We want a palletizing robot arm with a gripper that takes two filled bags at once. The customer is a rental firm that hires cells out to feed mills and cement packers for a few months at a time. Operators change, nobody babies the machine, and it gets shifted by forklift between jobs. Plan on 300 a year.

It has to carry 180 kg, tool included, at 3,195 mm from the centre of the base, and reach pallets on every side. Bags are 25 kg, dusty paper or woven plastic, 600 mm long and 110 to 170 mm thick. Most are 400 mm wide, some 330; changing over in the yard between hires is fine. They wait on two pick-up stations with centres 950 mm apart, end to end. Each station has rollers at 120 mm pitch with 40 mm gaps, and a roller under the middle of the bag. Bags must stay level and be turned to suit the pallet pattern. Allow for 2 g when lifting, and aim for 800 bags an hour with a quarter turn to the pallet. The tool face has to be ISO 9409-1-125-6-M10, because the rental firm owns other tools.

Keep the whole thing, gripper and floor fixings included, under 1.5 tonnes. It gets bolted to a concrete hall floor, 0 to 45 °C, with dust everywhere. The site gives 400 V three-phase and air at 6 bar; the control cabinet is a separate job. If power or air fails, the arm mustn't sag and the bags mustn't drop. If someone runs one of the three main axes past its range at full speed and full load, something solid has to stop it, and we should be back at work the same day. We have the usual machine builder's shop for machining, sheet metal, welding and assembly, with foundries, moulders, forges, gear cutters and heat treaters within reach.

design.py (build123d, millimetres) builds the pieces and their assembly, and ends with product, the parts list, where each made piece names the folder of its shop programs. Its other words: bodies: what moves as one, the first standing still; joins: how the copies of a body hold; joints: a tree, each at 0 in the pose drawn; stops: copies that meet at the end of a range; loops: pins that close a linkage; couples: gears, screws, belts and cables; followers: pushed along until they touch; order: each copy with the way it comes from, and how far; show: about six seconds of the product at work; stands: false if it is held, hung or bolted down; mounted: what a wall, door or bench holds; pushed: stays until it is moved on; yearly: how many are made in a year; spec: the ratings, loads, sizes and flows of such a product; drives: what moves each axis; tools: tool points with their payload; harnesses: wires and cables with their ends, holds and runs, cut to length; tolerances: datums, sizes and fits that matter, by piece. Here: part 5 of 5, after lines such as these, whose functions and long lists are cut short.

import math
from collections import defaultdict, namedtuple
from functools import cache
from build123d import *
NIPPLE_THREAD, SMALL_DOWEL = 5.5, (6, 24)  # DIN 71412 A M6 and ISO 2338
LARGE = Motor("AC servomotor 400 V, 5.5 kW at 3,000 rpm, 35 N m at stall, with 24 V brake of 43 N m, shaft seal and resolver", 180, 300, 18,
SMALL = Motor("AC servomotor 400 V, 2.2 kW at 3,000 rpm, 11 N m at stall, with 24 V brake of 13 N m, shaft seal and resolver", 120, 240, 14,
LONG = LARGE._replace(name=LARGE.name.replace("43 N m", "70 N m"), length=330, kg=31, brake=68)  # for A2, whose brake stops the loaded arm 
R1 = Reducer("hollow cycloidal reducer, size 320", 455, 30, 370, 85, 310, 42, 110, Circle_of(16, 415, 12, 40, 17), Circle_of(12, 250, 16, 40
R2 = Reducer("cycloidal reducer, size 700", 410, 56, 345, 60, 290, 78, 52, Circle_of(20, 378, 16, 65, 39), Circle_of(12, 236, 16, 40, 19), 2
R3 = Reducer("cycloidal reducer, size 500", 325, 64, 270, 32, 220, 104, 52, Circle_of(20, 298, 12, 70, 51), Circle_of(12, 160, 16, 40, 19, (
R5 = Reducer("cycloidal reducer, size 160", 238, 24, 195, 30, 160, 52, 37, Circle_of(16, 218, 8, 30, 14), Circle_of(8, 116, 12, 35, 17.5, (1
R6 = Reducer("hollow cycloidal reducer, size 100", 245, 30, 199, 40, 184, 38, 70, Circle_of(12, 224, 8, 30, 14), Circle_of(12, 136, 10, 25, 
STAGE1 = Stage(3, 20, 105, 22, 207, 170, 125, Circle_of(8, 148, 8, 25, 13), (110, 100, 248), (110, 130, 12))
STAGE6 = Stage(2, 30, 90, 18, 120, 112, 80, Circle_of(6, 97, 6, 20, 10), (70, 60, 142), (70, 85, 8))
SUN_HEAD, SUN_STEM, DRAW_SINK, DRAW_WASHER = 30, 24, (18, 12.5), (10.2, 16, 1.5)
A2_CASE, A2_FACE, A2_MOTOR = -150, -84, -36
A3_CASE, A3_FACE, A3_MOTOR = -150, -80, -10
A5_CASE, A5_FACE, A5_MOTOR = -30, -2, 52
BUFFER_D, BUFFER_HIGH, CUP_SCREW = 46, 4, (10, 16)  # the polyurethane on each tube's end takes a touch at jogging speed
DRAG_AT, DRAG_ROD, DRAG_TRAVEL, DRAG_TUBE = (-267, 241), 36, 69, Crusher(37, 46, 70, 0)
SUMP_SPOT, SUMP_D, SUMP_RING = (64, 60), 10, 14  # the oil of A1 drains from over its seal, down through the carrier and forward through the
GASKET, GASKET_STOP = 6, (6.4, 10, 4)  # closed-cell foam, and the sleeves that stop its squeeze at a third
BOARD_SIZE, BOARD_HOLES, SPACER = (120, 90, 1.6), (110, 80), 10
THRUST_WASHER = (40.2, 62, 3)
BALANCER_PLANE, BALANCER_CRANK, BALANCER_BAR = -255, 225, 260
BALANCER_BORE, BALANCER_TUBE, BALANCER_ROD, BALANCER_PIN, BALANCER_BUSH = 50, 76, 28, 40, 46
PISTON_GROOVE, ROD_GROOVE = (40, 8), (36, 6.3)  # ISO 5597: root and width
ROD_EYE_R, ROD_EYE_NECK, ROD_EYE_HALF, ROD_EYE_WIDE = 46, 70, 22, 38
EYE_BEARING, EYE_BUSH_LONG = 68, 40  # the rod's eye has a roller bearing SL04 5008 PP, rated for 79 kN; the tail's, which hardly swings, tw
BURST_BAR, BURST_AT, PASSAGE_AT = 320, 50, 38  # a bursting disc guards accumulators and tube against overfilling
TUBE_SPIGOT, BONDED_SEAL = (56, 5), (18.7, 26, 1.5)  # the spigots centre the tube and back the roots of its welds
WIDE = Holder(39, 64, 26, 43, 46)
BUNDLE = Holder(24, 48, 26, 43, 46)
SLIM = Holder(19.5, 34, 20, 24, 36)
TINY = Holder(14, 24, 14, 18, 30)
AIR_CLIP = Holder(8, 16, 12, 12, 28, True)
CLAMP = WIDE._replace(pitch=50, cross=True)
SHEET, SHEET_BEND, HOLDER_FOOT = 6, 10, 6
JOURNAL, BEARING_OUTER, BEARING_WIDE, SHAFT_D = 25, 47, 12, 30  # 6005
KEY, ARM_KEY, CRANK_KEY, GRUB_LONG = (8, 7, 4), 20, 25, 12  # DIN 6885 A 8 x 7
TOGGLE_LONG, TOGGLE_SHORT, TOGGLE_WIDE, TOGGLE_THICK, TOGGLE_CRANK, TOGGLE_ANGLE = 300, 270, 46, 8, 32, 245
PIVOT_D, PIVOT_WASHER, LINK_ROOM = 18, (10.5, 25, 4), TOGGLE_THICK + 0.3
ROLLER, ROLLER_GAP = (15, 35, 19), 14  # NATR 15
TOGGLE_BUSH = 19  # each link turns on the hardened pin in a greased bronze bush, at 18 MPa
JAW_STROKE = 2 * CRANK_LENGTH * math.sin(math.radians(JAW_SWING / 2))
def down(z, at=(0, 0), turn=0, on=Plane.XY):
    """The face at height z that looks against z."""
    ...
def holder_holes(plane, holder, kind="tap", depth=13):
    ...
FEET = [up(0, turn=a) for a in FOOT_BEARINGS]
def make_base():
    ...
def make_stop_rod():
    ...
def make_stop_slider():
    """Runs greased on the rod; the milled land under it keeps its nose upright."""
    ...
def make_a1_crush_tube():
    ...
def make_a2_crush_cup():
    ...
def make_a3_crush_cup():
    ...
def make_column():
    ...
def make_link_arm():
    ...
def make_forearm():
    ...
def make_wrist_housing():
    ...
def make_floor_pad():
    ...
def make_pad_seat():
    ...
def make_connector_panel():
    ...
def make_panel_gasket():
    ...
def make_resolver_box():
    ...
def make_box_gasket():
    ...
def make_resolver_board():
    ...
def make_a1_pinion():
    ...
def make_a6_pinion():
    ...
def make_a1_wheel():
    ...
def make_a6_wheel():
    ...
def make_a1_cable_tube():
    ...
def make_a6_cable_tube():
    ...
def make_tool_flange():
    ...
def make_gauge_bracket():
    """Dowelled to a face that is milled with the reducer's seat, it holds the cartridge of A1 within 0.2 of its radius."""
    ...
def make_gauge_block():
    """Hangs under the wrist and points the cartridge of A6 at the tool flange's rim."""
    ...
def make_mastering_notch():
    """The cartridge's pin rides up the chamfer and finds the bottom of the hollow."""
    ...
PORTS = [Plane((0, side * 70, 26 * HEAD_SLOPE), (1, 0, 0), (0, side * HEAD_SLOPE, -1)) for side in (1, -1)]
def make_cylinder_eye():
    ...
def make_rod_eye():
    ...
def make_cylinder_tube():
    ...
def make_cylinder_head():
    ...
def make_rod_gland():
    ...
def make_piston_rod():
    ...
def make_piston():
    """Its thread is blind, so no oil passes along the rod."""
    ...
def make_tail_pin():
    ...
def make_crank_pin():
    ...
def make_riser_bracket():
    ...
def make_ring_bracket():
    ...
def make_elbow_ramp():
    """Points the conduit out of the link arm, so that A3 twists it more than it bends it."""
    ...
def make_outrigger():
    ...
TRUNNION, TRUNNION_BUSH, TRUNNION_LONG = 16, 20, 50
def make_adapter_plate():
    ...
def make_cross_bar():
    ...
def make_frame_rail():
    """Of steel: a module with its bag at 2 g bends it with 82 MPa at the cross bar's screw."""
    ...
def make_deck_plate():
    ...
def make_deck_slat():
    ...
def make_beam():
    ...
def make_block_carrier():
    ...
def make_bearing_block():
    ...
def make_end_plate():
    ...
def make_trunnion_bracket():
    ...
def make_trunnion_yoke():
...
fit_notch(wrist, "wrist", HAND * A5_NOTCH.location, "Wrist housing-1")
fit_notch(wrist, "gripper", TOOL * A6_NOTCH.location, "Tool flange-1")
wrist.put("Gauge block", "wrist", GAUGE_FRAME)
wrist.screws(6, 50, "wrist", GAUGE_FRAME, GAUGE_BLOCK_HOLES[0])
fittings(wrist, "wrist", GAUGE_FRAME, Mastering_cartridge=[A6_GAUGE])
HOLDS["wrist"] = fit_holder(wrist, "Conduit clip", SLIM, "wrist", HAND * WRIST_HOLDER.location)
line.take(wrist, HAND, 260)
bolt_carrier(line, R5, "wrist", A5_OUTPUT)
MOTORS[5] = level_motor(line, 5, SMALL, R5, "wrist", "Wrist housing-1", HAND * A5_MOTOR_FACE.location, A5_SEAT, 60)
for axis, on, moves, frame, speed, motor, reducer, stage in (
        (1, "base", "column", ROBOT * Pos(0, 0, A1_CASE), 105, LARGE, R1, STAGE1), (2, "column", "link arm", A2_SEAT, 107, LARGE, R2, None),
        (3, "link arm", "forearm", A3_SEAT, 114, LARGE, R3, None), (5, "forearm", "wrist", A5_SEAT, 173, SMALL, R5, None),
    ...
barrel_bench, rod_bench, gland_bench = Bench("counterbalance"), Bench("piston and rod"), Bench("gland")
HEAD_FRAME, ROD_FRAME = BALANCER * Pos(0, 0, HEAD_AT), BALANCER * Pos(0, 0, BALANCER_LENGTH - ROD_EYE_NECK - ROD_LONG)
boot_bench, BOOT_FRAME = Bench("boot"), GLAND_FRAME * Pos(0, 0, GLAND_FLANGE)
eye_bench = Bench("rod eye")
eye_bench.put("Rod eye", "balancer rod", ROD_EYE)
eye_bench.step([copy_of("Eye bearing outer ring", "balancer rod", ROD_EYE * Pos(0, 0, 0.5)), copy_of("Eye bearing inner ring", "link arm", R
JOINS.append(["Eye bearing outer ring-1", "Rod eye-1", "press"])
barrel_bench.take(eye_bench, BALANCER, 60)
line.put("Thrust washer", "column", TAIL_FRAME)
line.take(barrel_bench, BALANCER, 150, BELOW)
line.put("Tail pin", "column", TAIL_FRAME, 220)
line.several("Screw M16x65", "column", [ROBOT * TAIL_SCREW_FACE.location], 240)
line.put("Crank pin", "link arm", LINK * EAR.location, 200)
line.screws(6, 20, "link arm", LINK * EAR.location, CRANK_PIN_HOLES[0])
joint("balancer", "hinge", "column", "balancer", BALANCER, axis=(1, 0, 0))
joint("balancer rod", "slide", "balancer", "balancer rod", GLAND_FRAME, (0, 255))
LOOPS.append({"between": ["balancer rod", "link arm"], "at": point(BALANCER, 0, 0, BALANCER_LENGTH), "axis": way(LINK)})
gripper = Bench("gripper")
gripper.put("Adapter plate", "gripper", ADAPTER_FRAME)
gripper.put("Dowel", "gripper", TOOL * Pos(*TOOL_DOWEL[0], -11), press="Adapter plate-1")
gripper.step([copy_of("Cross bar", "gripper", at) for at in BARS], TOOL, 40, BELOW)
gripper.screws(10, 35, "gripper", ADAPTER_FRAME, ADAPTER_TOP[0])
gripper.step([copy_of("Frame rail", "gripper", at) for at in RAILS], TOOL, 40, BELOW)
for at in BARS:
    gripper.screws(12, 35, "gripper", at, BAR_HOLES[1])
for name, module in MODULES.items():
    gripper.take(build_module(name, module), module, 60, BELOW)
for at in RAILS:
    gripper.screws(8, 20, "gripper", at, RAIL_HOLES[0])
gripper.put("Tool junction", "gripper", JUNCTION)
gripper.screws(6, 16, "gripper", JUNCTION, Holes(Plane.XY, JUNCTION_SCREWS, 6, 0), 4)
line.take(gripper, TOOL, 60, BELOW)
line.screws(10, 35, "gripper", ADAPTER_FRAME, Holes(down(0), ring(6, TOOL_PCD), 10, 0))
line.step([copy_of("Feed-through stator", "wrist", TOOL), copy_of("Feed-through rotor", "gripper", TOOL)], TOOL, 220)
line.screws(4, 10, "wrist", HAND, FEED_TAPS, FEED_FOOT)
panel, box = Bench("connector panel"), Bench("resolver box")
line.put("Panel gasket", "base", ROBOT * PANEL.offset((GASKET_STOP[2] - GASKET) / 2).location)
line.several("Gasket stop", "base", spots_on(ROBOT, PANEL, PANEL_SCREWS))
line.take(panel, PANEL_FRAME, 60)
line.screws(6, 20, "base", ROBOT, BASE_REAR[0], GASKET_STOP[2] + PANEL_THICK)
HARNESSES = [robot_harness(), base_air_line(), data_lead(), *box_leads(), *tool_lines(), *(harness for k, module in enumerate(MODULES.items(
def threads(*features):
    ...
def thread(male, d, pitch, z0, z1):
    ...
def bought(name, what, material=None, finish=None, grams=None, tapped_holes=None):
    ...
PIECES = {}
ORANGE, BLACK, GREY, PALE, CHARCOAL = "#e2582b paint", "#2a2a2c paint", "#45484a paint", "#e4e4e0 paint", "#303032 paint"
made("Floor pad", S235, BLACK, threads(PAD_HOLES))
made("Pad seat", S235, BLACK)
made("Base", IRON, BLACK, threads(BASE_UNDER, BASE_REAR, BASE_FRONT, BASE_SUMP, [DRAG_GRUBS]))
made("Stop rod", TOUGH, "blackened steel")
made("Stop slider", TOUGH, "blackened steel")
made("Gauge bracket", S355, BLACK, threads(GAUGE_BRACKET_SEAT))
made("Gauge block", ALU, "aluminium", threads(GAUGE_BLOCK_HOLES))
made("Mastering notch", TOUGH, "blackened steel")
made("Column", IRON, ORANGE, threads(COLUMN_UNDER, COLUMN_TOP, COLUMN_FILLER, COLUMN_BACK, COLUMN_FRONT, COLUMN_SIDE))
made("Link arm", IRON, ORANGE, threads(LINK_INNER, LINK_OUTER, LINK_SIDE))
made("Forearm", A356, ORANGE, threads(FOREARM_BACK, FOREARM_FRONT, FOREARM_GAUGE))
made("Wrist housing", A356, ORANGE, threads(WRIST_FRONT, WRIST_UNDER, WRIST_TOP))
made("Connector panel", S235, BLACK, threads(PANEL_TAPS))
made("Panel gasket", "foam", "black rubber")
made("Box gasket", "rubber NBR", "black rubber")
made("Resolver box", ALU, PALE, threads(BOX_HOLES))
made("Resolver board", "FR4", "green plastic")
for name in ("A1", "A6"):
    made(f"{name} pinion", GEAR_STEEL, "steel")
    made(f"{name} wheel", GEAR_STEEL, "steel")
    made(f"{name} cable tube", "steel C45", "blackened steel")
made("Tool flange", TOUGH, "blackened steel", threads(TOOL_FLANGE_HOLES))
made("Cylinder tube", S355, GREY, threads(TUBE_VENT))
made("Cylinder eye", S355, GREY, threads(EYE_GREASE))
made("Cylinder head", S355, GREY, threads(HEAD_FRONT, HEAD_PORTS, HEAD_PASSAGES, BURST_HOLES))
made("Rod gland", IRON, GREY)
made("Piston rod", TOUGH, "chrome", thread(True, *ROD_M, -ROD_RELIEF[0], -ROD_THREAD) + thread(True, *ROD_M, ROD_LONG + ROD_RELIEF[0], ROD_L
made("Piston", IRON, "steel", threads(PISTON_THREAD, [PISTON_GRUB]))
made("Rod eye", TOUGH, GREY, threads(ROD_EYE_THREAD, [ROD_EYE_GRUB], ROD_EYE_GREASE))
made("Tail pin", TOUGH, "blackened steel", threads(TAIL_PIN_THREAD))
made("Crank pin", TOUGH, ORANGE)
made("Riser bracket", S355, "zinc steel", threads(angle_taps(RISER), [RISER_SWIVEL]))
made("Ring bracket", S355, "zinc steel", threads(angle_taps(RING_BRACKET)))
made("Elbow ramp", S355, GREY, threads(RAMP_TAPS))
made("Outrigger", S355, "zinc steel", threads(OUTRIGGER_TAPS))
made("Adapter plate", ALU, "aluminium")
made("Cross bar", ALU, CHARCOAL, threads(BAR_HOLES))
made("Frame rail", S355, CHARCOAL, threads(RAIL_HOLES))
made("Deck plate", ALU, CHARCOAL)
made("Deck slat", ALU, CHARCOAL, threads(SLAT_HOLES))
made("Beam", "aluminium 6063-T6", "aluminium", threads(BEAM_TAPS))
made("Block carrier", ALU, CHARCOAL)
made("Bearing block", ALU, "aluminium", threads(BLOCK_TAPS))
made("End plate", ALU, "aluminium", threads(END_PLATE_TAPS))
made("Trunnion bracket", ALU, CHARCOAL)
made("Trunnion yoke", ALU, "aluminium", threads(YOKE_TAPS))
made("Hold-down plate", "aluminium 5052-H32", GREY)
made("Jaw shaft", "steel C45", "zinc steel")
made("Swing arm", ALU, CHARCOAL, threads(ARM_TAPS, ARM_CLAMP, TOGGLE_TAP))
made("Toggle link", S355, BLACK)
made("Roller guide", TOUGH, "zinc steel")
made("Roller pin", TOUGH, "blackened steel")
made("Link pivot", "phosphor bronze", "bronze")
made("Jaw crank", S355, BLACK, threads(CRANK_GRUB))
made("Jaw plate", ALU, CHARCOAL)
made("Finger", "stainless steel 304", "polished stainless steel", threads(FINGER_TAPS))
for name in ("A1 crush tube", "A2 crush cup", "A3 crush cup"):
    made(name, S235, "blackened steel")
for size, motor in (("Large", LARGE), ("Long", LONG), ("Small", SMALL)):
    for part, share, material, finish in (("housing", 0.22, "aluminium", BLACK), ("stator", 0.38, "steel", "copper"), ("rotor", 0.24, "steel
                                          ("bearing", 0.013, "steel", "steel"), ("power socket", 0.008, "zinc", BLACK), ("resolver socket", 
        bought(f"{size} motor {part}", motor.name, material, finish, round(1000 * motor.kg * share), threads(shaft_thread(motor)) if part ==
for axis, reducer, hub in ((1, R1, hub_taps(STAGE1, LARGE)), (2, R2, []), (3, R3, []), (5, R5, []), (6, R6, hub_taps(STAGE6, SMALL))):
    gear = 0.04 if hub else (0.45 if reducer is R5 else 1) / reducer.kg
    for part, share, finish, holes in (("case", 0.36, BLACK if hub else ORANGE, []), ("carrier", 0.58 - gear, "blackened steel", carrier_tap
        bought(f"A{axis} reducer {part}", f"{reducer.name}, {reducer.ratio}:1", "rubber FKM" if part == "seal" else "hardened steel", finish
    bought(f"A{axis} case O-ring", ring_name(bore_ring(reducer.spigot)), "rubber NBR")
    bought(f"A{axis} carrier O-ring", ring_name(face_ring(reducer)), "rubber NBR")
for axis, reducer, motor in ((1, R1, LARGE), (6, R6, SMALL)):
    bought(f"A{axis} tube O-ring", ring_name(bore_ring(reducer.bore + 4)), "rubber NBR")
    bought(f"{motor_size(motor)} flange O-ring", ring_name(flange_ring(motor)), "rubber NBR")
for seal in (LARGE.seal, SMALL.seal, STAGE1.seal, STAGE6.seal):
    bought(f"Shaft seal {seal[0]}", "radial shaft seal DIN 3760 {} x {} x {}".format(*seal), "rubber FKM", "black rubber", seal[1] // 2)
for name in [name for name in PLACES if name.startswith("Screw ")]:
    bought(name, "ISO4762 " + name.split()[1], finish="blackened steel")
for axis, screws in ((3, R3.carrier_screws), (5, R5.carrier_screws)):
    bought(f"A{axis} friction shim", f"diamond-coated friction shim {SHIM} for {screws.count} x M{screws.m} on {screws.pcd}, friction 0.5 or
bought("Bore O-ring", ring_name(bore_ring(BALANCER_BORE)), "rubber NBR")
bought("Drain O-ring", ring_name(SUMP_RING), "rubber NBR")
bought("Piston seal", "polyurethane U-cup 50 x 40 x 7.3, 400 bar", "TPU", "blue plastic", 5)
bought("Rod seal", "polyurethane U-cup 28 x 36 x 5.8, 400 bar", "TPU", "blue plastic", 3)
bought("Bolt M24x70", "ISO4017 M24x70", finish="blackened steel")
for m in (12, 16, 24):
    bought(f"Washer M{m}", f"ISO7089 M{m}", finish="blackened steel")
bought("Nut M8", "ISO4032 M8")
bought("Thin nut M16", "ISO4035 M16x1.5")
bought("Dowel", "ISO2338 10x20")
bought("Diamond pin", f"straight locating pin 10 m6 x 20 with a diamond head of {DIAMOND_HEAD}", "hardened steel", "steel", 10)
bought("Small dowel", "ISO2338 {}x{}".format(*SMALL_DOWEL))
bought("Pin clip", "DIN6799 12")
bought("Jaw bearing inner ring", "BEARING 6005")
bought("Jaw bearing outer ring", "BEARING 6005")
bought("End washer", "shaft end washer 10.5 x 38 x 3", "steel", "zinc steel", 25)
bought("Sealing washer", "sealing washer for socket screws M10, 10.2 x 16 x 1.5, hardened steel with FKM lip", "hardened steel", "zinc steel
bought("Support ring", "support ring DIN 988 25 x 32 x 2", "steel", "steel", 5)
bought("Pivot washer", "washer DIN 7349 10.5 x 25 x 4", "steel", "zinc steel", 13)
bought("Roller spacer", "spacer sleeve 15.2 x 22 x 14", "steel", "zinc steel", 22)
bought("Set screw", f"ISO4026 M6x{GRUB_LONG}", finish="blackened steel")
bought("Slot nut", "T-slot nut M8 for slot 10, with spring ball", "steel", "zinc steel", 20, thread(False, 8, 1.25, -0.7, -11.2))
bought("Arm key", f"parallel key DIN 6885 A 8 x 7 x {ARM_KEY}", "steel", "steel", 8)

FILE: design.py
bought("Crank key", f"parallel key DIN 6885 A 8 x 7 x {CRANK_KEY}", "steel", "steel", 10)
bought("Thrust washer", "bronze thrust washer 40 x 62 x 3", "bronze", "bronze", 43)
# The bushes are drawn as sold; pressed in, their bores close to 40.07, 15.02 and 16.04
bought("Eye bush", "graphite-plugged bronze plain bearing 40 x 46 x 40", "bronze", "bronze", 140)
for part, grams in (("inner ring", 170), ("outer ring", 370)):
    bought(f"Eye bearing {part}", "sealed full-complement cylindrical roller bearing SL04 5008 PP, 40 x 68 x 38, with grease groove", "hardened steel", "steel", grams)
bought("Grease nipple", "grease nipple DIN 71412 A M6", "steel", "zinc steel", 3, thread(True, 6, 1, 0, -NIPPLE_THREAD))
bought("Toggle bush", "bronze plain bearing 15 x 19 x 8 with grease groove", "bronze", "bronze", 7)
bought("Trunnion bush", "sintered bronze plain bearing 16 x 20 x 32", "bronze", "bronze", 25)
bought("Oil plug", "screw plug DIN 908 M16 x 1.5 with captive seal", "steel", "zinc steel", 24, thread(True, 16, 1.5, 0, -10))
bought("Taper plug", "taper plug DIN 906 M16 x 1.5, coated with sealant", "steel", ORANGE, 13, thread(True, 16, 1.5, -1, -11))
bought("Filling coupling", "test coupling M16 x 1.5 with check valve and cap, 630 bar", "steel", GREY, 75, thread(True, 16, 1.5, 0, -10))
bought("Earth stud", "earth stud M6 with locking nut", "brass", "nickel", 8, thread(True, 6, 1, 0, -6))
bought("Mastering cartridge", "mastering gauge cartridge M8 with sprung pin and cap", "steel", "blackened steel", 30, thread(True, 8, 1.25, 0, -9))
bought("Stop buffer", "polyurethane plug buffer 46 x 4 for a bore of 40, 92 Shore A", "TPU", "black rubber", 15)
bought("Drag buffer", "polyurethane ring buffer 46 x 4 for a rod of 36, 92 Shore A", "TPU", "black rubber", 3)
bought("Accumulator", "diaphragm accumulator 0.5 l for 330 bar, charged with nitrogen to 95 bar at 20 C", "steel", GREY, 2600, thread(True, 18, 1.5, 0, -14))
bought("Bonded seal", "bonded seal for M18, 18.7 x 26 x 1.5, steel with NBR lip", "steel", "zinc steel", 3)
bought("Pressure gauge", "damped pressure gauge 40, 0 to 400 bar, rear stud M16 x 1.5 with captive seal", "stainless steel", GREY, 110, thread(True, 16, 1.5, 0, -10))
bought("Bursting plug", f"screw plug M16 x 1.5 with captive seal and a bursting disc for {BURST_BAR} bar", "stainless steel", "stainless steel", 45, thread(True, 16, 1.5, 0, -10))
bought("Breather", "sintered breather plug M8", "bronze", "bronze", 8, thread(True, 8, 1.25, 0, -8))
bought("Rod boot", "rod wiper boot for a 28 mm rod", "rubber NBR", "black rubber", 95)
bought("Boot band", "band clamp 72 x 8", "stainless steel", "blackened steel", 9)
bought("Conduit holder", "conduit holder NW 29", "aluminium", "aluminium", 150)
bought("Dark conduit holder", "conduit end holder NW 29", "PA6-GF30", "#45484a plastic", 80)
bought("Bundle holder", "cable clamp 24 with rubber insert", "aluminium", "aluminium", 130)
bought("Conduit clip", "hose holder 19", "aluminium", "aluminium", 50)
bought("Hose clip", "hose clip 14", "PA6", "black plastic", 12)
bought("Air hose clip", "hose clip 8", "PA6", "black plastic", 8)
bought("Air swivel", "rotary push-in union for 8 mm hose, on ball bearings, with foot", "brass", "nickel", 70)
bought("Conduit clamp", "conduit holder NW 29 with threaded inserts M6", "PA6-GF30", "#45484a plastic", 85, threads([holder_holes(down(0), CLAMP, depth=HOLDER_FOOT)]))
bought("Split grommet", "split cable grommet 21 for a hole of 48", "rubber NBR", "black rubber", 55)
bought("Edge guard", "rubber edge guard for a wall of 12, 280 long", "rubber NBR", "black rubber", 20)
bought("Earth bar", "earth bar with eight screw terminals for 10 mm2", "brass", "brass", 130)
bought("Finger cap", "domed tube plug for 20 x 3", "PA6", "white plastic", 2)
bought("Core plug", "sealing plug 44", "rubber NBR", "black rubber", 10)
bought("Orange core plug", "sealing plug 44, painted", "rubber NBR", ORANGE, 10)
bought("Motor socket", "heavy-duty bulkhead socket 24 B with modules for 690 V, 40 A and 16 A, in a frame with a leading PE contact", "aluminium", "grey paint", 380)
bought("Data socket", "M23 flange socket, 12 pins", "brass", "nickel", 70)
bought("Tool socket", "M23 flange socket, 9 pins", "brass", "nickel", 70)
for name, pins in (("Resolver socket", 8), ("Board socket", 4)):
    bought(name, f"screened M12 panel socket, {pins} pins, IP67, M16 x 1.5, with leads", "brass", "nickel", 20, thread(True, 16, 1.5, 0, BOX_SOCKET_BACK))
bought("Gasket stop", "spacer sleeve 6.4 x 10 x 4", "steel", "zinc steel", 1.5)
bought("Air bulkhead", "push-in bulkhead union for 8 mm hose, M16 x 1.5", "brass", "nickel", 60, thread(True, 16, 1.5, 0, -22))
bought("Board spacer", "hexagon spacer M3 x 10, male and female", "brass", "nickel", 2, thread(True, 3, 0.5, 0, -4) + thread(False, 3, 0.5, SPACER, SPACER - 6))
bought("Clamp lever", "adjustable clamping lever M8 x 55", "zinc", BLACK, 110, thread(True, 8, 1.25, 0, -55))
bought("Guide roller", "sealed track roller NATR 15, 15 x 35 x 19", "hardened steel", "steel", 101)
bought("Trunnion screw", "shoulder screw ISO 7379 16 x 50, M12", "hardened steel", "steel", 125, thread(True, 12, 1.75, 0, -18))
bought("Clevis", "rod clevis ISO 8140 M16 x 1.5", "steel", "zinc steel", 330, thread(False, *CLEVIS_M, -CLEVIS_LONG, -CLEVIS_WIDE))
bought("Clevis pin", "grooved clevis pin 16 for a clevis of 32", "hardened steel", "zinc steel", 64)
RAM, PRESS = "pneumatic cylinder, bore 63, stroke 68, 6 bar, cushioned, with throttle fittings and two position switches", "guided pneumatic cylinder, bore 40, stroke 100, 6 bar"
bought("Jaw cylinder", RAM, "aluminium", PALE, 900, threads(RAM_TAPS))
bought("Jaw cylinder rod", RAM, "steel", "chrome", 550, thread(True, *CLEVIS_M, *RAM_THREAD))
bought("Press cylinder", PRESS, "aluminium", "aluminium", 1900, threads(PRESS_TAPS))
bought("Press slide", PRESS, "steel", "chrome", 1400, threads(PRESS_FOOT_TAPS))
# Without power the valves stay as they are, and without air the check valve keeps the jaws shut. The regulator sets the hold-down to 1.5 bar
bought("Valve block", "CAN valve terminal, two 5/2 double-solenoid valves 24 V 1 W, with inlet check valve, one regulator, silencers and sensor inputs", "aluminium", PALE, 750)
for part, material, grams in (("stator", "aluminium", 620), ("rotor", "stainless steel", 480)):
    bought(f"Feed-through {part}", "rotary feed-through with one air passage for 8 mm hose and six gold slip rings of 2 A", material, "aluminium", grams)
bought("Tool junction", "distributor for air and 24 V signals, two outlets", "aluminium", PALE, 320)


def placed(name, piece):
    return [place * piece for place in PLACES[name]]


if __name__ == "__main__":
    assembly = Compound(children=[
        *placed("Column", make_column()),  # Column
        *placed("A1 reducer case", reducer_case(R1, hollow=True)),  # A1 reducer case
        *placed("A1 reducer carrier", reducer_carrier(R1, hollow=True)),  # A1 reducer carrier
        *placed("A1 reducer input gear", reducer_hub(R1, STAGE1, LARGE)),  # A1 reducer input gear
        *placed("A1 reducer bearing", reducer_bearing(R1)),  # A1 reducer bearing
        *placed("A1 reducer seal", reducer_seal(R1)),  # A1 reducer seal
        *placed("A1 case O-ring", o_ring(bore_ring(R1.spigot))),  # A1 case O-ring
        *placed("A1 carrier O-ring", o_ring(face_ring(R1))),  # A1 carrier O-ring
        *placed("Diamond pin", diamond_pin(10, 20)),  # Diamond pin
        *placed("Dowel", dowel(10, 20)),  # Dowel
        *placed("A1 cable tube", make_a1_cable_tube()),  # A1 cable tube
        *placed("A1 tube O-ring", o_ring(bore_ring(R1.bore + 4))),  # A1 tube O-ring
        *placed("A1 wheel", make_a1_wheel()),  # A1 wheel
        *placed("Screw M8x25", socket_screw(8, 25)),  # Screw M8x25
        *placed("Screw M12x40", socket_screw(12, 40)),  # Screw M12x40
        *placed("Shaft seal 110", lip_seal(*STAGE1.seal)),  # Shaft seal 110
        *placed("Large motor housing", motor_housing(LARGE)),  # Large motor housing
        *placed("Large motor stator", motor_stator(LARGE)),  # Large motor stator
        *placed("Large motor brake", motor_brake(LARGE)),  # Large motor brake
        *placed("Large motor resolver", motor_resolver()),  # Large motor resolver
        *placed("Large motor bearing", motor_bearing(LARGE)),  # Large motor bearing
        *placed("Large motor power socket", motor_socket(28)),  # Large motor power socket
        *placed("Large motor resolver socket", motor_socket(22)),  # Large motor resolver socket
        *placed("Large motor rotor", motor_rotor(LARGE)),  # Large motor rotor
        *placed("Large flange O-ring", o_ring(flange_ring(LARGE))),  # Large flange O-ring
        *placed("A1 pinion", make_a1_pinion()),  # A1 pinion
        *placed("End washer", sleeve(*END_WASHER)),  # End washer
        *placed("Screw M10x20", socket_screw(10, 20)),  # Screw M10x20
        *placed("Screw M12x35", socket_screw(12, 35)),  # Screw M12x35
        *placed("Mastering notch", make_mastering_notch()),  # Mastering notch
        *placed("Base", make_base()),  # Base
        *placed("A1 crush tube", make_a1_crush_tube()),  # A1 crush tube
        *placed("Drag buffer", sleeve(DRAG_ROD - 1, BUFFER_D, BUFFER_HIGH, 1)),  # Drag buffer
        *placed("Stop slider", make_stop_slider()),  # Stop slider
        *placed("Stop rod", make_stop_rod()),  # Stop rod
        *placed("Gauge bracket", make_gauge_bracket()),  # Gauge bracket
        *placed("Small dowel", dowel(*SMALL_DOWEL)),  # Small dowel
        *placed("Drain O-ring", o_ring(SUMP_RING)),  # Drain O-ring
        *placed("Screw M16x40", socket_screw(16, 40)),  # Screw M16x40
        *placed("Earth stud", make_earth_stud()),  # Earth stud
        *placed("Bundle holder", cable_holder(BUNDLE)),  # Bundle holder
        *placed("Screw M6x16", socket_screw(6, 16)),  # Screw M6x16
        *placed("Riser bracket", make_riser_bracket()),  # Riser bracket
        *placed("Air hose clip", cable_holder(AIR_CLIP)),  # Air hose clip
        *placed("Air swivel", make_air_swivel()),  # Air swivel
        *placed("Screw M6x12", socket_screw(6, 12)),  # Screw M6x12

        *placed("Outrigger", make_outrigger()),  # Outrigger
        *placed("Dark conduit holder", cable_holder(WIDE)),  # Dark conduit holder
        *placed("Conduit holder", cable_holder(WIDE)),  # Conduit holder
        *placed("Oil plug", make_oil_plug()),  # Oil plug
        *placed("Taper plug", make_taper_plug()),  # Taper plug
        *placed("Mastering cartridge", make_mastering_cartridge()),  # Mastering cartridge
        *placed("A2 crush cup", make_a2_crush_cup()),  # A2 crush cup
        *placed("A3 crush cup", make_a3_crush_cup()),  # A3 crush cup
        *placed("Screw M10x16", socket_screw(*CUP_SCREW)),  # Screw M10x16
        *placed("Stop buffer", make_stop_buffer()),  # Stop buffer
        *placed("Floor pad", make_floor_pad()),  # Floor pad
        *placed("Pad seat", make_pad_seat()),  # Pad seat
        *placed("Washer M24", sleeve(25, 44, 4)),  # Washer M24
        *placed("Bolt M24x70", hexagon_bolt(24, 70, 36, 15)),  # Bolt M24x70
        *placed("Link arm", make_link_arm()),  # Link arm
        *placed("A2 reducer case", reducer_case(R2)),  # A2 reducer case
        *placed("A2 reducer carrier", reducer_carrier(R2)),  # A2 reducer carrier
        *placed("A2 reducer input gear", reducer_sun(R2, LARGE, A2_MOTOR - A2_CASE - R2.rise)),  # A2 reducer input gear
        *placed("A2 reducer bearing", reducer_bearing(R2)),  # A2 reducer bearing
        *placed("A2 reducer seal", reducer_seal(R2)),  # A2 reducer seal
        *placed("A2 case O-ring", o_ring(bore_ring(R2.spigot))),  # A2 case O-ring
        *placed("A2 carrier O-ring", o_ring(face_ring(R2))),  # A2 carrier O-ring
        *placed("Screw M16x65", socket_screw(16, 65)),  # Screw M16x65
        *placed("A3 reducer case", reducer_case(R3)),  # A3 reducer case
        *placed("A3 reducer carrier", reducer_carrier(R3)),  # A3 reducer carrier
        *placed("A3 reducer input gear", reducer_sun(R3, LARGE, A3_MOTOR - A3_CASE - R3.rise)),  # A3 reducer input gear
        *placed("A3 reducer bearing", reducer_bearing(R3)),  # A3 reducer bearing
        *placed("A3 reducer seal", reducer_seal(R3)),  # A3 reducer seal
        *placed("A3 case O-ring", o_ring(bore_ring(R3.spigot))),  # A3 case O-ring
        *placed("A3 carrier O-ring", o_ring(face_ring(R3))),  # A3 carrier O-ring
        *placed("A3 friction shim", friction_shim(R3)),  # A3 friction shim
        *placed("Screw M12x70", socket_screw(12, 70)),  # Screw M12x70
        *placed("Core plug", make_core_plug()),  # Core plug
        *placed("Conduit clamp", cable_holder(CLAMP, 6)),  # Conduit clamp
        *placed("Elbow ramp", make_elbow_ramp()),  # Elbow ramp
        *placed("Shaft seal 50", lip_seal(*LARGE.seal)),  # Shaft seal 50
        *placed("Long motor housing", motor_housing(LONG)),  # Long motor housing
        *placed("Long motor stator", motor_stator(LONG)),  # Long motor stator
        *placed("Long motor brake", motor_brake(LONG)),  # Long motor brake
        *placed("Long motor resolver", motor_resolver()),  # Long motor resolver
        *placed("Long motor bearing", motor_bearing(LONG)),  # Long motor bearing
        *placed("Long motor power socket", motor_socket(28)),  # Long motor power socket
        *placed("Long motor resolver socket", motor_socket(22)),  # Long motor resolver socket
        *placed("Long motor rotor", motor_rotor(LONG)),  # Long motor rotor
        *placed("Sealing washer", sleeve(*DRAW_WASHER)),  # Sealing washer
        *placed("Screw M10x120", socket_screw(10, 120)),  # Screw M10x120
        *placed("Forearm", make_forearm()),  # Forearm
        *placed("A5 reducer case", reducer_case(R5)),  # A5 reducer case
        *placed("A5 reducer carrier", reducer_carrier(R5)),  # A5 reducer carrier
        *placed("A5 reducer input gear", reducer_sun(R5, SMALL, A5_MOTOR - A5_CASE - R5.rise)),  # A5 reducer input gear
        *placed("A5 reducer bearing", reducer_bearing(R5)),  # A5 reducer bearing
        *placed("A5 reducer seal", reducer_seal(R5)),  # A5 reducer seal
        *placed("A5 case O-ring", o_ring(bore_ring(R5.spigot))),  # A5 case O-ring
        *placed("A5 carrier O-ring", o_ring(face_ring(R5))),  # A5 carrier O-ring
        *placed("A5 friction shim", friction_shim(R5)),  # A5 friction shim
        *placed("Screw M8x30", socket_screw(8, 30)),  # Screw M8x30
        *placed("Orange core plug", make_core_plug()),  # Orange core plug
        *placed("Split grommet", make_grommet()),  # Split grommet
        *placed("Edge guard", make_edge_guard()),  # Edge guard
        *placed("Ring bracket", make_ring_bracket()),  # Ring bracket
        *placed("Conduit clip", cable_holder(SLIM)),  # Conduit clip
        *placed("Washer M16", sleeve(*R3.carrier_screws.washer)),  # Washer M16
        *placed("Wrist housing", make_wrist_housing()),  # Wrist housing
        *placed("A6 reducer case", reducer_case(R6, hollow=True)),  # A6 reducer case
        *placed("A6 reducer carrier", reducer_carrier(R6, hollow=True)),  # A6 reducer carrier
        *placed("A6 reducer input gear", reducer_hub(R6, STAGE6, SMALL)),  # A6 reducer input gear
        *placed("A6 reducer bearing", reducer_bearing(R6)),  # A6 reducer bearing
        *placed("A6 reducer seal", reducer_seal(R6)),  # A6 reducer seal
        *placed("A6 case O-ring", o_ring(bore_ring(R6.spigot))),  # A6 case O-ring
        *placed("A6 carrier O-ring", o_ring(face_ring(R6))),  # A6 carrier O-ring
        *placed("A6 cable tube", make_a6_cable_tube()),  # A6 cable tube
        *placed("A6 tube O-ring", o_ring(bore_ring(R6.bore + 4))),  # A6 tube O-ring
        *placed("A6 wheel", make_a6_wheel()),  # A6 wheel
        *placed("Screw M6x20", socket_screw(6, 20)),  # Screw M6x20
        *placed("Shaft seal 70", lip_seal(*STAGE6.seal)),  # Shaft seal 70
        *placed("Small motor housing", motor_housing(SMALL)),  # Small motor housing
        *placed("Small motor stator", motor_stator(SMALL)),  # Small motor stator
        *placed("Small motor brake", motor_brake(SMALL)),  # Small motor brake
        *placed("Small motor resolver", motor_resolver()),  # Small motor resolver
        *placed("Small motor bearing", motor_bearing(SMALL)),  # Small motor bearing
        *placed("Small motor power socket", motor_socket(28)),  # Small motor power socket
        *placed("Small motor resolver socket", motor_socket(22)),  # Small motor resolver socket
        *placed("Small motor rotor", motor_rotor(SMALL)),  # Small motor rotor
        *placed("Small flange O-ring", o_ring(flange_ring(SMALL))),  # Small flange O-ring
        *placed("A6 pinion", make_a6_pinion()),  # A6 pinion
        *placed("Tool flange", make_tool_flange()),  # Tool flange
        *placed("Screw M10x25", socket_screw(10, 25)),  # Screw M10x25
        *placed("Gauge block", make_gauge_block()),  # Gauge block
        *placed("Screw M6x50", socket_screw(6, 50)),  # Screw M6x50
        *placed("Washer M12", sleeve(*R5.carrier_screws.washer)),  # Washer M12
        *placed("Shaft seal 35", lip_seal(*SMALL.seal)),  # Shaft seal 35
        *placed("Screw M10x60", socket_screw(10, 60)),  # Screw M10x60
        *placed("Cylinder tube", make_cylinder_tube()),  # Cylinder tube
        *placed("Cylinder eye", make_cylinder_eye()),  # Cylinder eye
        *placed("Cylinder head", make_cylinder_head()),  # Cylinder head
        *placed("Eye bush", sleeve(BALANCER_PIN + 0.14, BALANCER_BUSH + 0.08, EYE_BUSH_LONG, 0.5)),  # Eye bush
        *placed("Piston rod", make_piston_rod()),  # Piston rod
        *placed("Piston", make_piston()),  # Piston
        *placed("Piston seal", u_cup(PISTON_GROOVE[0], BALANCER_BORE, 7.3)),  # Piston seal
        *placed("Rod gland", make_rod_gland()),  # Rod gland
        *placed("Bore O-ring", o_ring(bore_ring(BALANCER_BORE))),  # Bore O-ring
        *placed("Rod seal", u_cup(BALANCER_ROD, ROD_GROOVE[0], 5.8)),  # Rod seal
        *placed("Screw M10x35", socket_screw(10, 35)),  # Screw M10x35
        *placed("Rod boot", make_rod_boot()),  # Rod boot
        *placed("Boot band", sleeve(71.6, 73.2, 8)),  # Boot band
        *placed("Rod eye", make_rod_eye()),  # Rod eye
        *placed("Eye bearing outer ring", sleeve(50.1, EYE_BEARING, ROD_EYE_WIDE - 1, 0.6)),  # Eye bearing outer ring
        *placed("Eye bearing inner ring", sleeve(BALANCER_PIN, 50, ROD_EYE_WIDE, 0.8)),  # Eye bearing inner ring
        *placed("Grease nipple", make_grease_nipple()),  # Grease nipple
        *placed("Bonded seal", sleeve(*BONDED_SEAL)),  # Bonded seal
        *placed("Accumulator", make_accumulator()),  # Accumulator
        *placed("Filling coupling", make_filling_coupling()),  # Filling coupling
        *placed("Pressure gauge", make_pressure_gauge()),  # Pressure gauge
        *placed("Bursting plug", make_bursting_plug()),  # Bursting plug
        *placed("Breather", make_breather()),  # Breather
        *placed("Thrust washer", sleeve(*THRUST_WASHER)),  # Thrust washer
        *placed("Tail pin", make_tail_pin()),  # Tail pin
        *placed("Crank pin", make_crank_pin()),  # Crank pin
        *placed("Adapter plate", make_adapter_plate()),  # Adapter plate
        *placed("Cross bar", make_cross_bar()),  # Cross bar
        *placed("Frame rail", make_frame_rail()),  # Frame rail
        *placed("Deck plate", make_deck_plate()),  # Deck plate
        *placed("Beam", make_beam()),  # Beam
        *placed("Slot nut", make_slot_nut()),  # Slot nut
        *placed("Screw M8x20", socket_screw(8, 20)),  # Screw M8x20
        *placed("Deck slat", make_deck_slat()),  # Deck slat
        *placed("Hose clip", cable_holder(TINY)),  # Hose clip
        *placed("Press cylinder", make_press_cylinder()),  # Press cylinder
        *placed("Press slide", make_press_slide()),  # Press slide
        *placed("Hold-down plate", make_hold_down_plate()),  # Hold-down plate
        *placed("Jaw shaft", make_jaw_shaft()),  # Jaw shaft
        *placed("Crank key", shaft_key(CRANK_KEY)),  # Crank key
        *placed("Jaw crank", make_jaw_crank()),  # Jaw crank
        *placed("Set screw", make_set_screw()),  # Set screw
        *placed("Bearing block", make_bearing_block()),  # Bearing block
        *placed("Jaw bearing inner ring", sleeve(JOURNAL, 32, BEARING_WIDE, 0.6)),  # Jaw bearing inner ring
        *placed("Jaw bearing outer ring", sleeve(32.1, BEARING_OUTER, BEARING_WIDE, 0.3)),  # Jaw bearing outer ring
        *placed("Support ring", sleeve(JOURNAL + 0.1, 32, 2)),  # Support ring
        *placed("Arm key", shaft_key(ARM_KEY)),  # Arm key
        *placed("Swing arm", make_swing_arm()),  # Swing arm
        *placed("Screw M8x35", socket_screw(8, 35)),  # Screw M8x35
        *placed("Jaw plate", make_jaw_plate()),  # Jaw plate
        *placed("Finger", make_finger()),  # Finger
        *placed("Screw M6x25", socket_screw(6, 25)),  # Screw M6x25
        *placed("Finger cap", make_finger_cap()),  # Finger cap
        *placed("Block carrier", make_block_carrier()),  # Block carrier
        *placed("Screw M8x55", socket_screw(8, 55)),  # Screw M8x55
        *placed("Screw M8x40", socket_screw(8, 40)),  # Screw M8x40
        *placed("Roller guide", make_roller_guide()),  # Roller guide
        *placed("Roller pin", make_roller_pin()),  # Roller pin
        *placed("Guide roller", make_guide_roller()),  # Guide roller
        *placed("Roller spacer", sleeve(ROLLER[0] + 0.2, 22, ROLLER_GAP)),  # Roller spacer
        *placed("Toggle link", make_toggle_link()),  # Toggle link
        *placed("Toggle bush", sleeve(ROLLER[0] + 0.06, TOGGLE_BUSH + 0.05, TOGGLE_THICK, 0.3)),  # Toggle bush
        *placed("Pin clip", make_pin_clip()),  # Pin clip
        *placed("Pivot washer", sleeve(*PIVOT_WASHER)),  # Pivot washer
        *placed("Link pivot", make_link_pivot()),  # Link pivot
        *placed("Screw M10x45", socket_screw(10, 45)),  # Screw M10x45
        *placed("Trunnion yoke", make_trunnion_yoke()),  # Trunnion yoke
        *placed("Jaw cylinder", make_jaw_cylinder()),  # Jaw cylinder
        *placed("Jaw cylinder rod", make_jaw_cylinder_rod()),  # Jaw cylinder rod
        *placed("Thin nut M16", nut(16, 24, 8)),  # Thin nut M16
        *placed("Clevis", make_clevis()),  # Clevis
        *placed("Trunnion bracket", make_trunnion_bracket()),  # Trunnion bracket
        *placed("Trunnion bush", sleeve(TRUNNION + 0.08, TRUNNION_BUSH + 0.07, 32, 0.3)),  # Trunnion bush
        *placed("Trunnion screw", make_trunnion_screw()),  # Trunnion screw
        *placed("Clamp lever", make_clamp_lever()),  # Clamp lever
        *placed("Clevis pin", make_clevis_pin()),  # Clevis pin
        *placed("End plate", make_end_plate()),  # End plate
        *placed("Screw M12x30", socket_screw(12, 30)),  # Screw M12x30
        *placed("Valve block", make_valve_block()),  # Valve block
        *placed("Tool junction", make_tool_junction()),  # Tool junction
        *placed("Feed-through stator", make_feed_through_stator()),  # Feed-through stator
        *placed("Feed-through rotor", make_feed_through_rotor()),  # Feed-through rotor
        *placed("Screw M4x10", socket_screw(4, 10)),  # Screw M4x10
        *placed("Resolver box", make_resolver_box()),  # Resolver box
        *placed("Board spacer", make_board_spacer()),  # Board spacer
        *placed("Resolver board", make_resolver_board()),  # Resolver board
        *placed("Screw M3x6", socket_screw(3, 6)),  # Screw M3x6
        *placed("Connector panel", make_connector_panel()),  # Connector panel
        *placed("Resolver socket", make_box_socket()),  # Resolver socket
        *placed("Board socket", make_box_socket()),  # Board socket
        *placed("Box gasket", make_box_gasket()),  # Box gasket
        *placed("Screw M4x70", socket_screw(4, 70)),  # Screw M4x70
        *placed("Motor socket", make_motor_socket()),  # Motor socket
        *placed("Screw M4x8", socket_screw(4, 8)),  # Screw M4x8
        *placed("Data socket", make_round_socket()),  # Data socket
        *placed("Screw M2.5x8", socket_screw(2.5, 8)),  # Screw M2.5x8
        *placed("Tool socket", make_round_socket()),  # Tool socket
        *placed("Air bulkhead", make_air_bulkhead()),  # Air bulkhead
        *placed("Earth bar", make_earth_bar()),  # Earth bar
        *placed("Nut M8", nut(8, 13, 6.8)),  # Nut M8
        *placed("Panel gasket", make_panel_gasket()),  # Panel gasket
        *placed("Gasket stop", sleeve(*GASKET_STOP)),  # Gasket stop
    ])

product = {
    "name": "Palletizing robot with double bag gripper",
    "yearly": 300,
    "pieces": PIECES,
    "bodies": BODIES,
    "joins": JOINS,
    "joints": sorted(JOINTS, key=lambda j: not j["name"][1:].isdigit()),
    "couples": COUPLES,
    "loops": LOOPS,
    "stops": STOPS,
    "followers": [{"joint": "drag stop", "between": ["Stop slider-1", "Column-1"], "pushed": True}],
    "drives": DRIVES,
    "tools": [{"on": "Tool flange-1", "at": point(TOOL, 0, 0, 0), "payload_kg": 180}],
    "harnesses": HARNESSES,
    "tolerances": {"together": [["Beam", "Roller guide"], ["Base", "Gauge bracket"]]},
    "order": ORDER,
    "stands": False,
    # Resin anchors, which belong to the foundation, hold the pads
    "mounted": [f"Floor pad-{k + 1}" for k in range(len(FEET))],
    "show": [{"move": {"A2": 30, "A3": 5, "A5": -35}, "seconds": 1.2},
             {"move": {"front grip": int(JAW_STROKE), "rear grip": int(JAW_STROKE), "front hold-down": 55, "rear hold-down": 55}, "seconds": 0.6},
             {"move": {"A2": -10, "A3": 5, "A5": 5}, "seconds": 1},
             {"move": {"A1": 95, "A6": -90, "A2": 10, "A3": 0, "A5": -10}, "seconds": 1.5},
             {"move": {"A2": 42, "A3": -14, "A5": -28}, "seconds": 0.9},
             {"move": {"front grip": 0, "rear grip": 0, "front hold-down": 0, "rear hold-down": 0}, "seconds": 0.6},
             {"move": {"A1": 0, "A2": 0, "A3": 0, "A5": 0, "A6": 0}, "seconds": 1.6}],
    "spec": {"grams": 1286000, "mates": [["Tool flange-1", "PCD 125"]], "loads": [{"in": "Cylinder tube-1", "bar": BURST_BAR}],
             "flows": [{"of": "oil", "bar": BALANCER_BAR, "in": point(HEAD_FRAME * PORTS[0].location, 0, 0, -16), "out": point(HEAD_FRAME * PORTS[1].location, 0, 0, -16), "bore": 8}]},
}
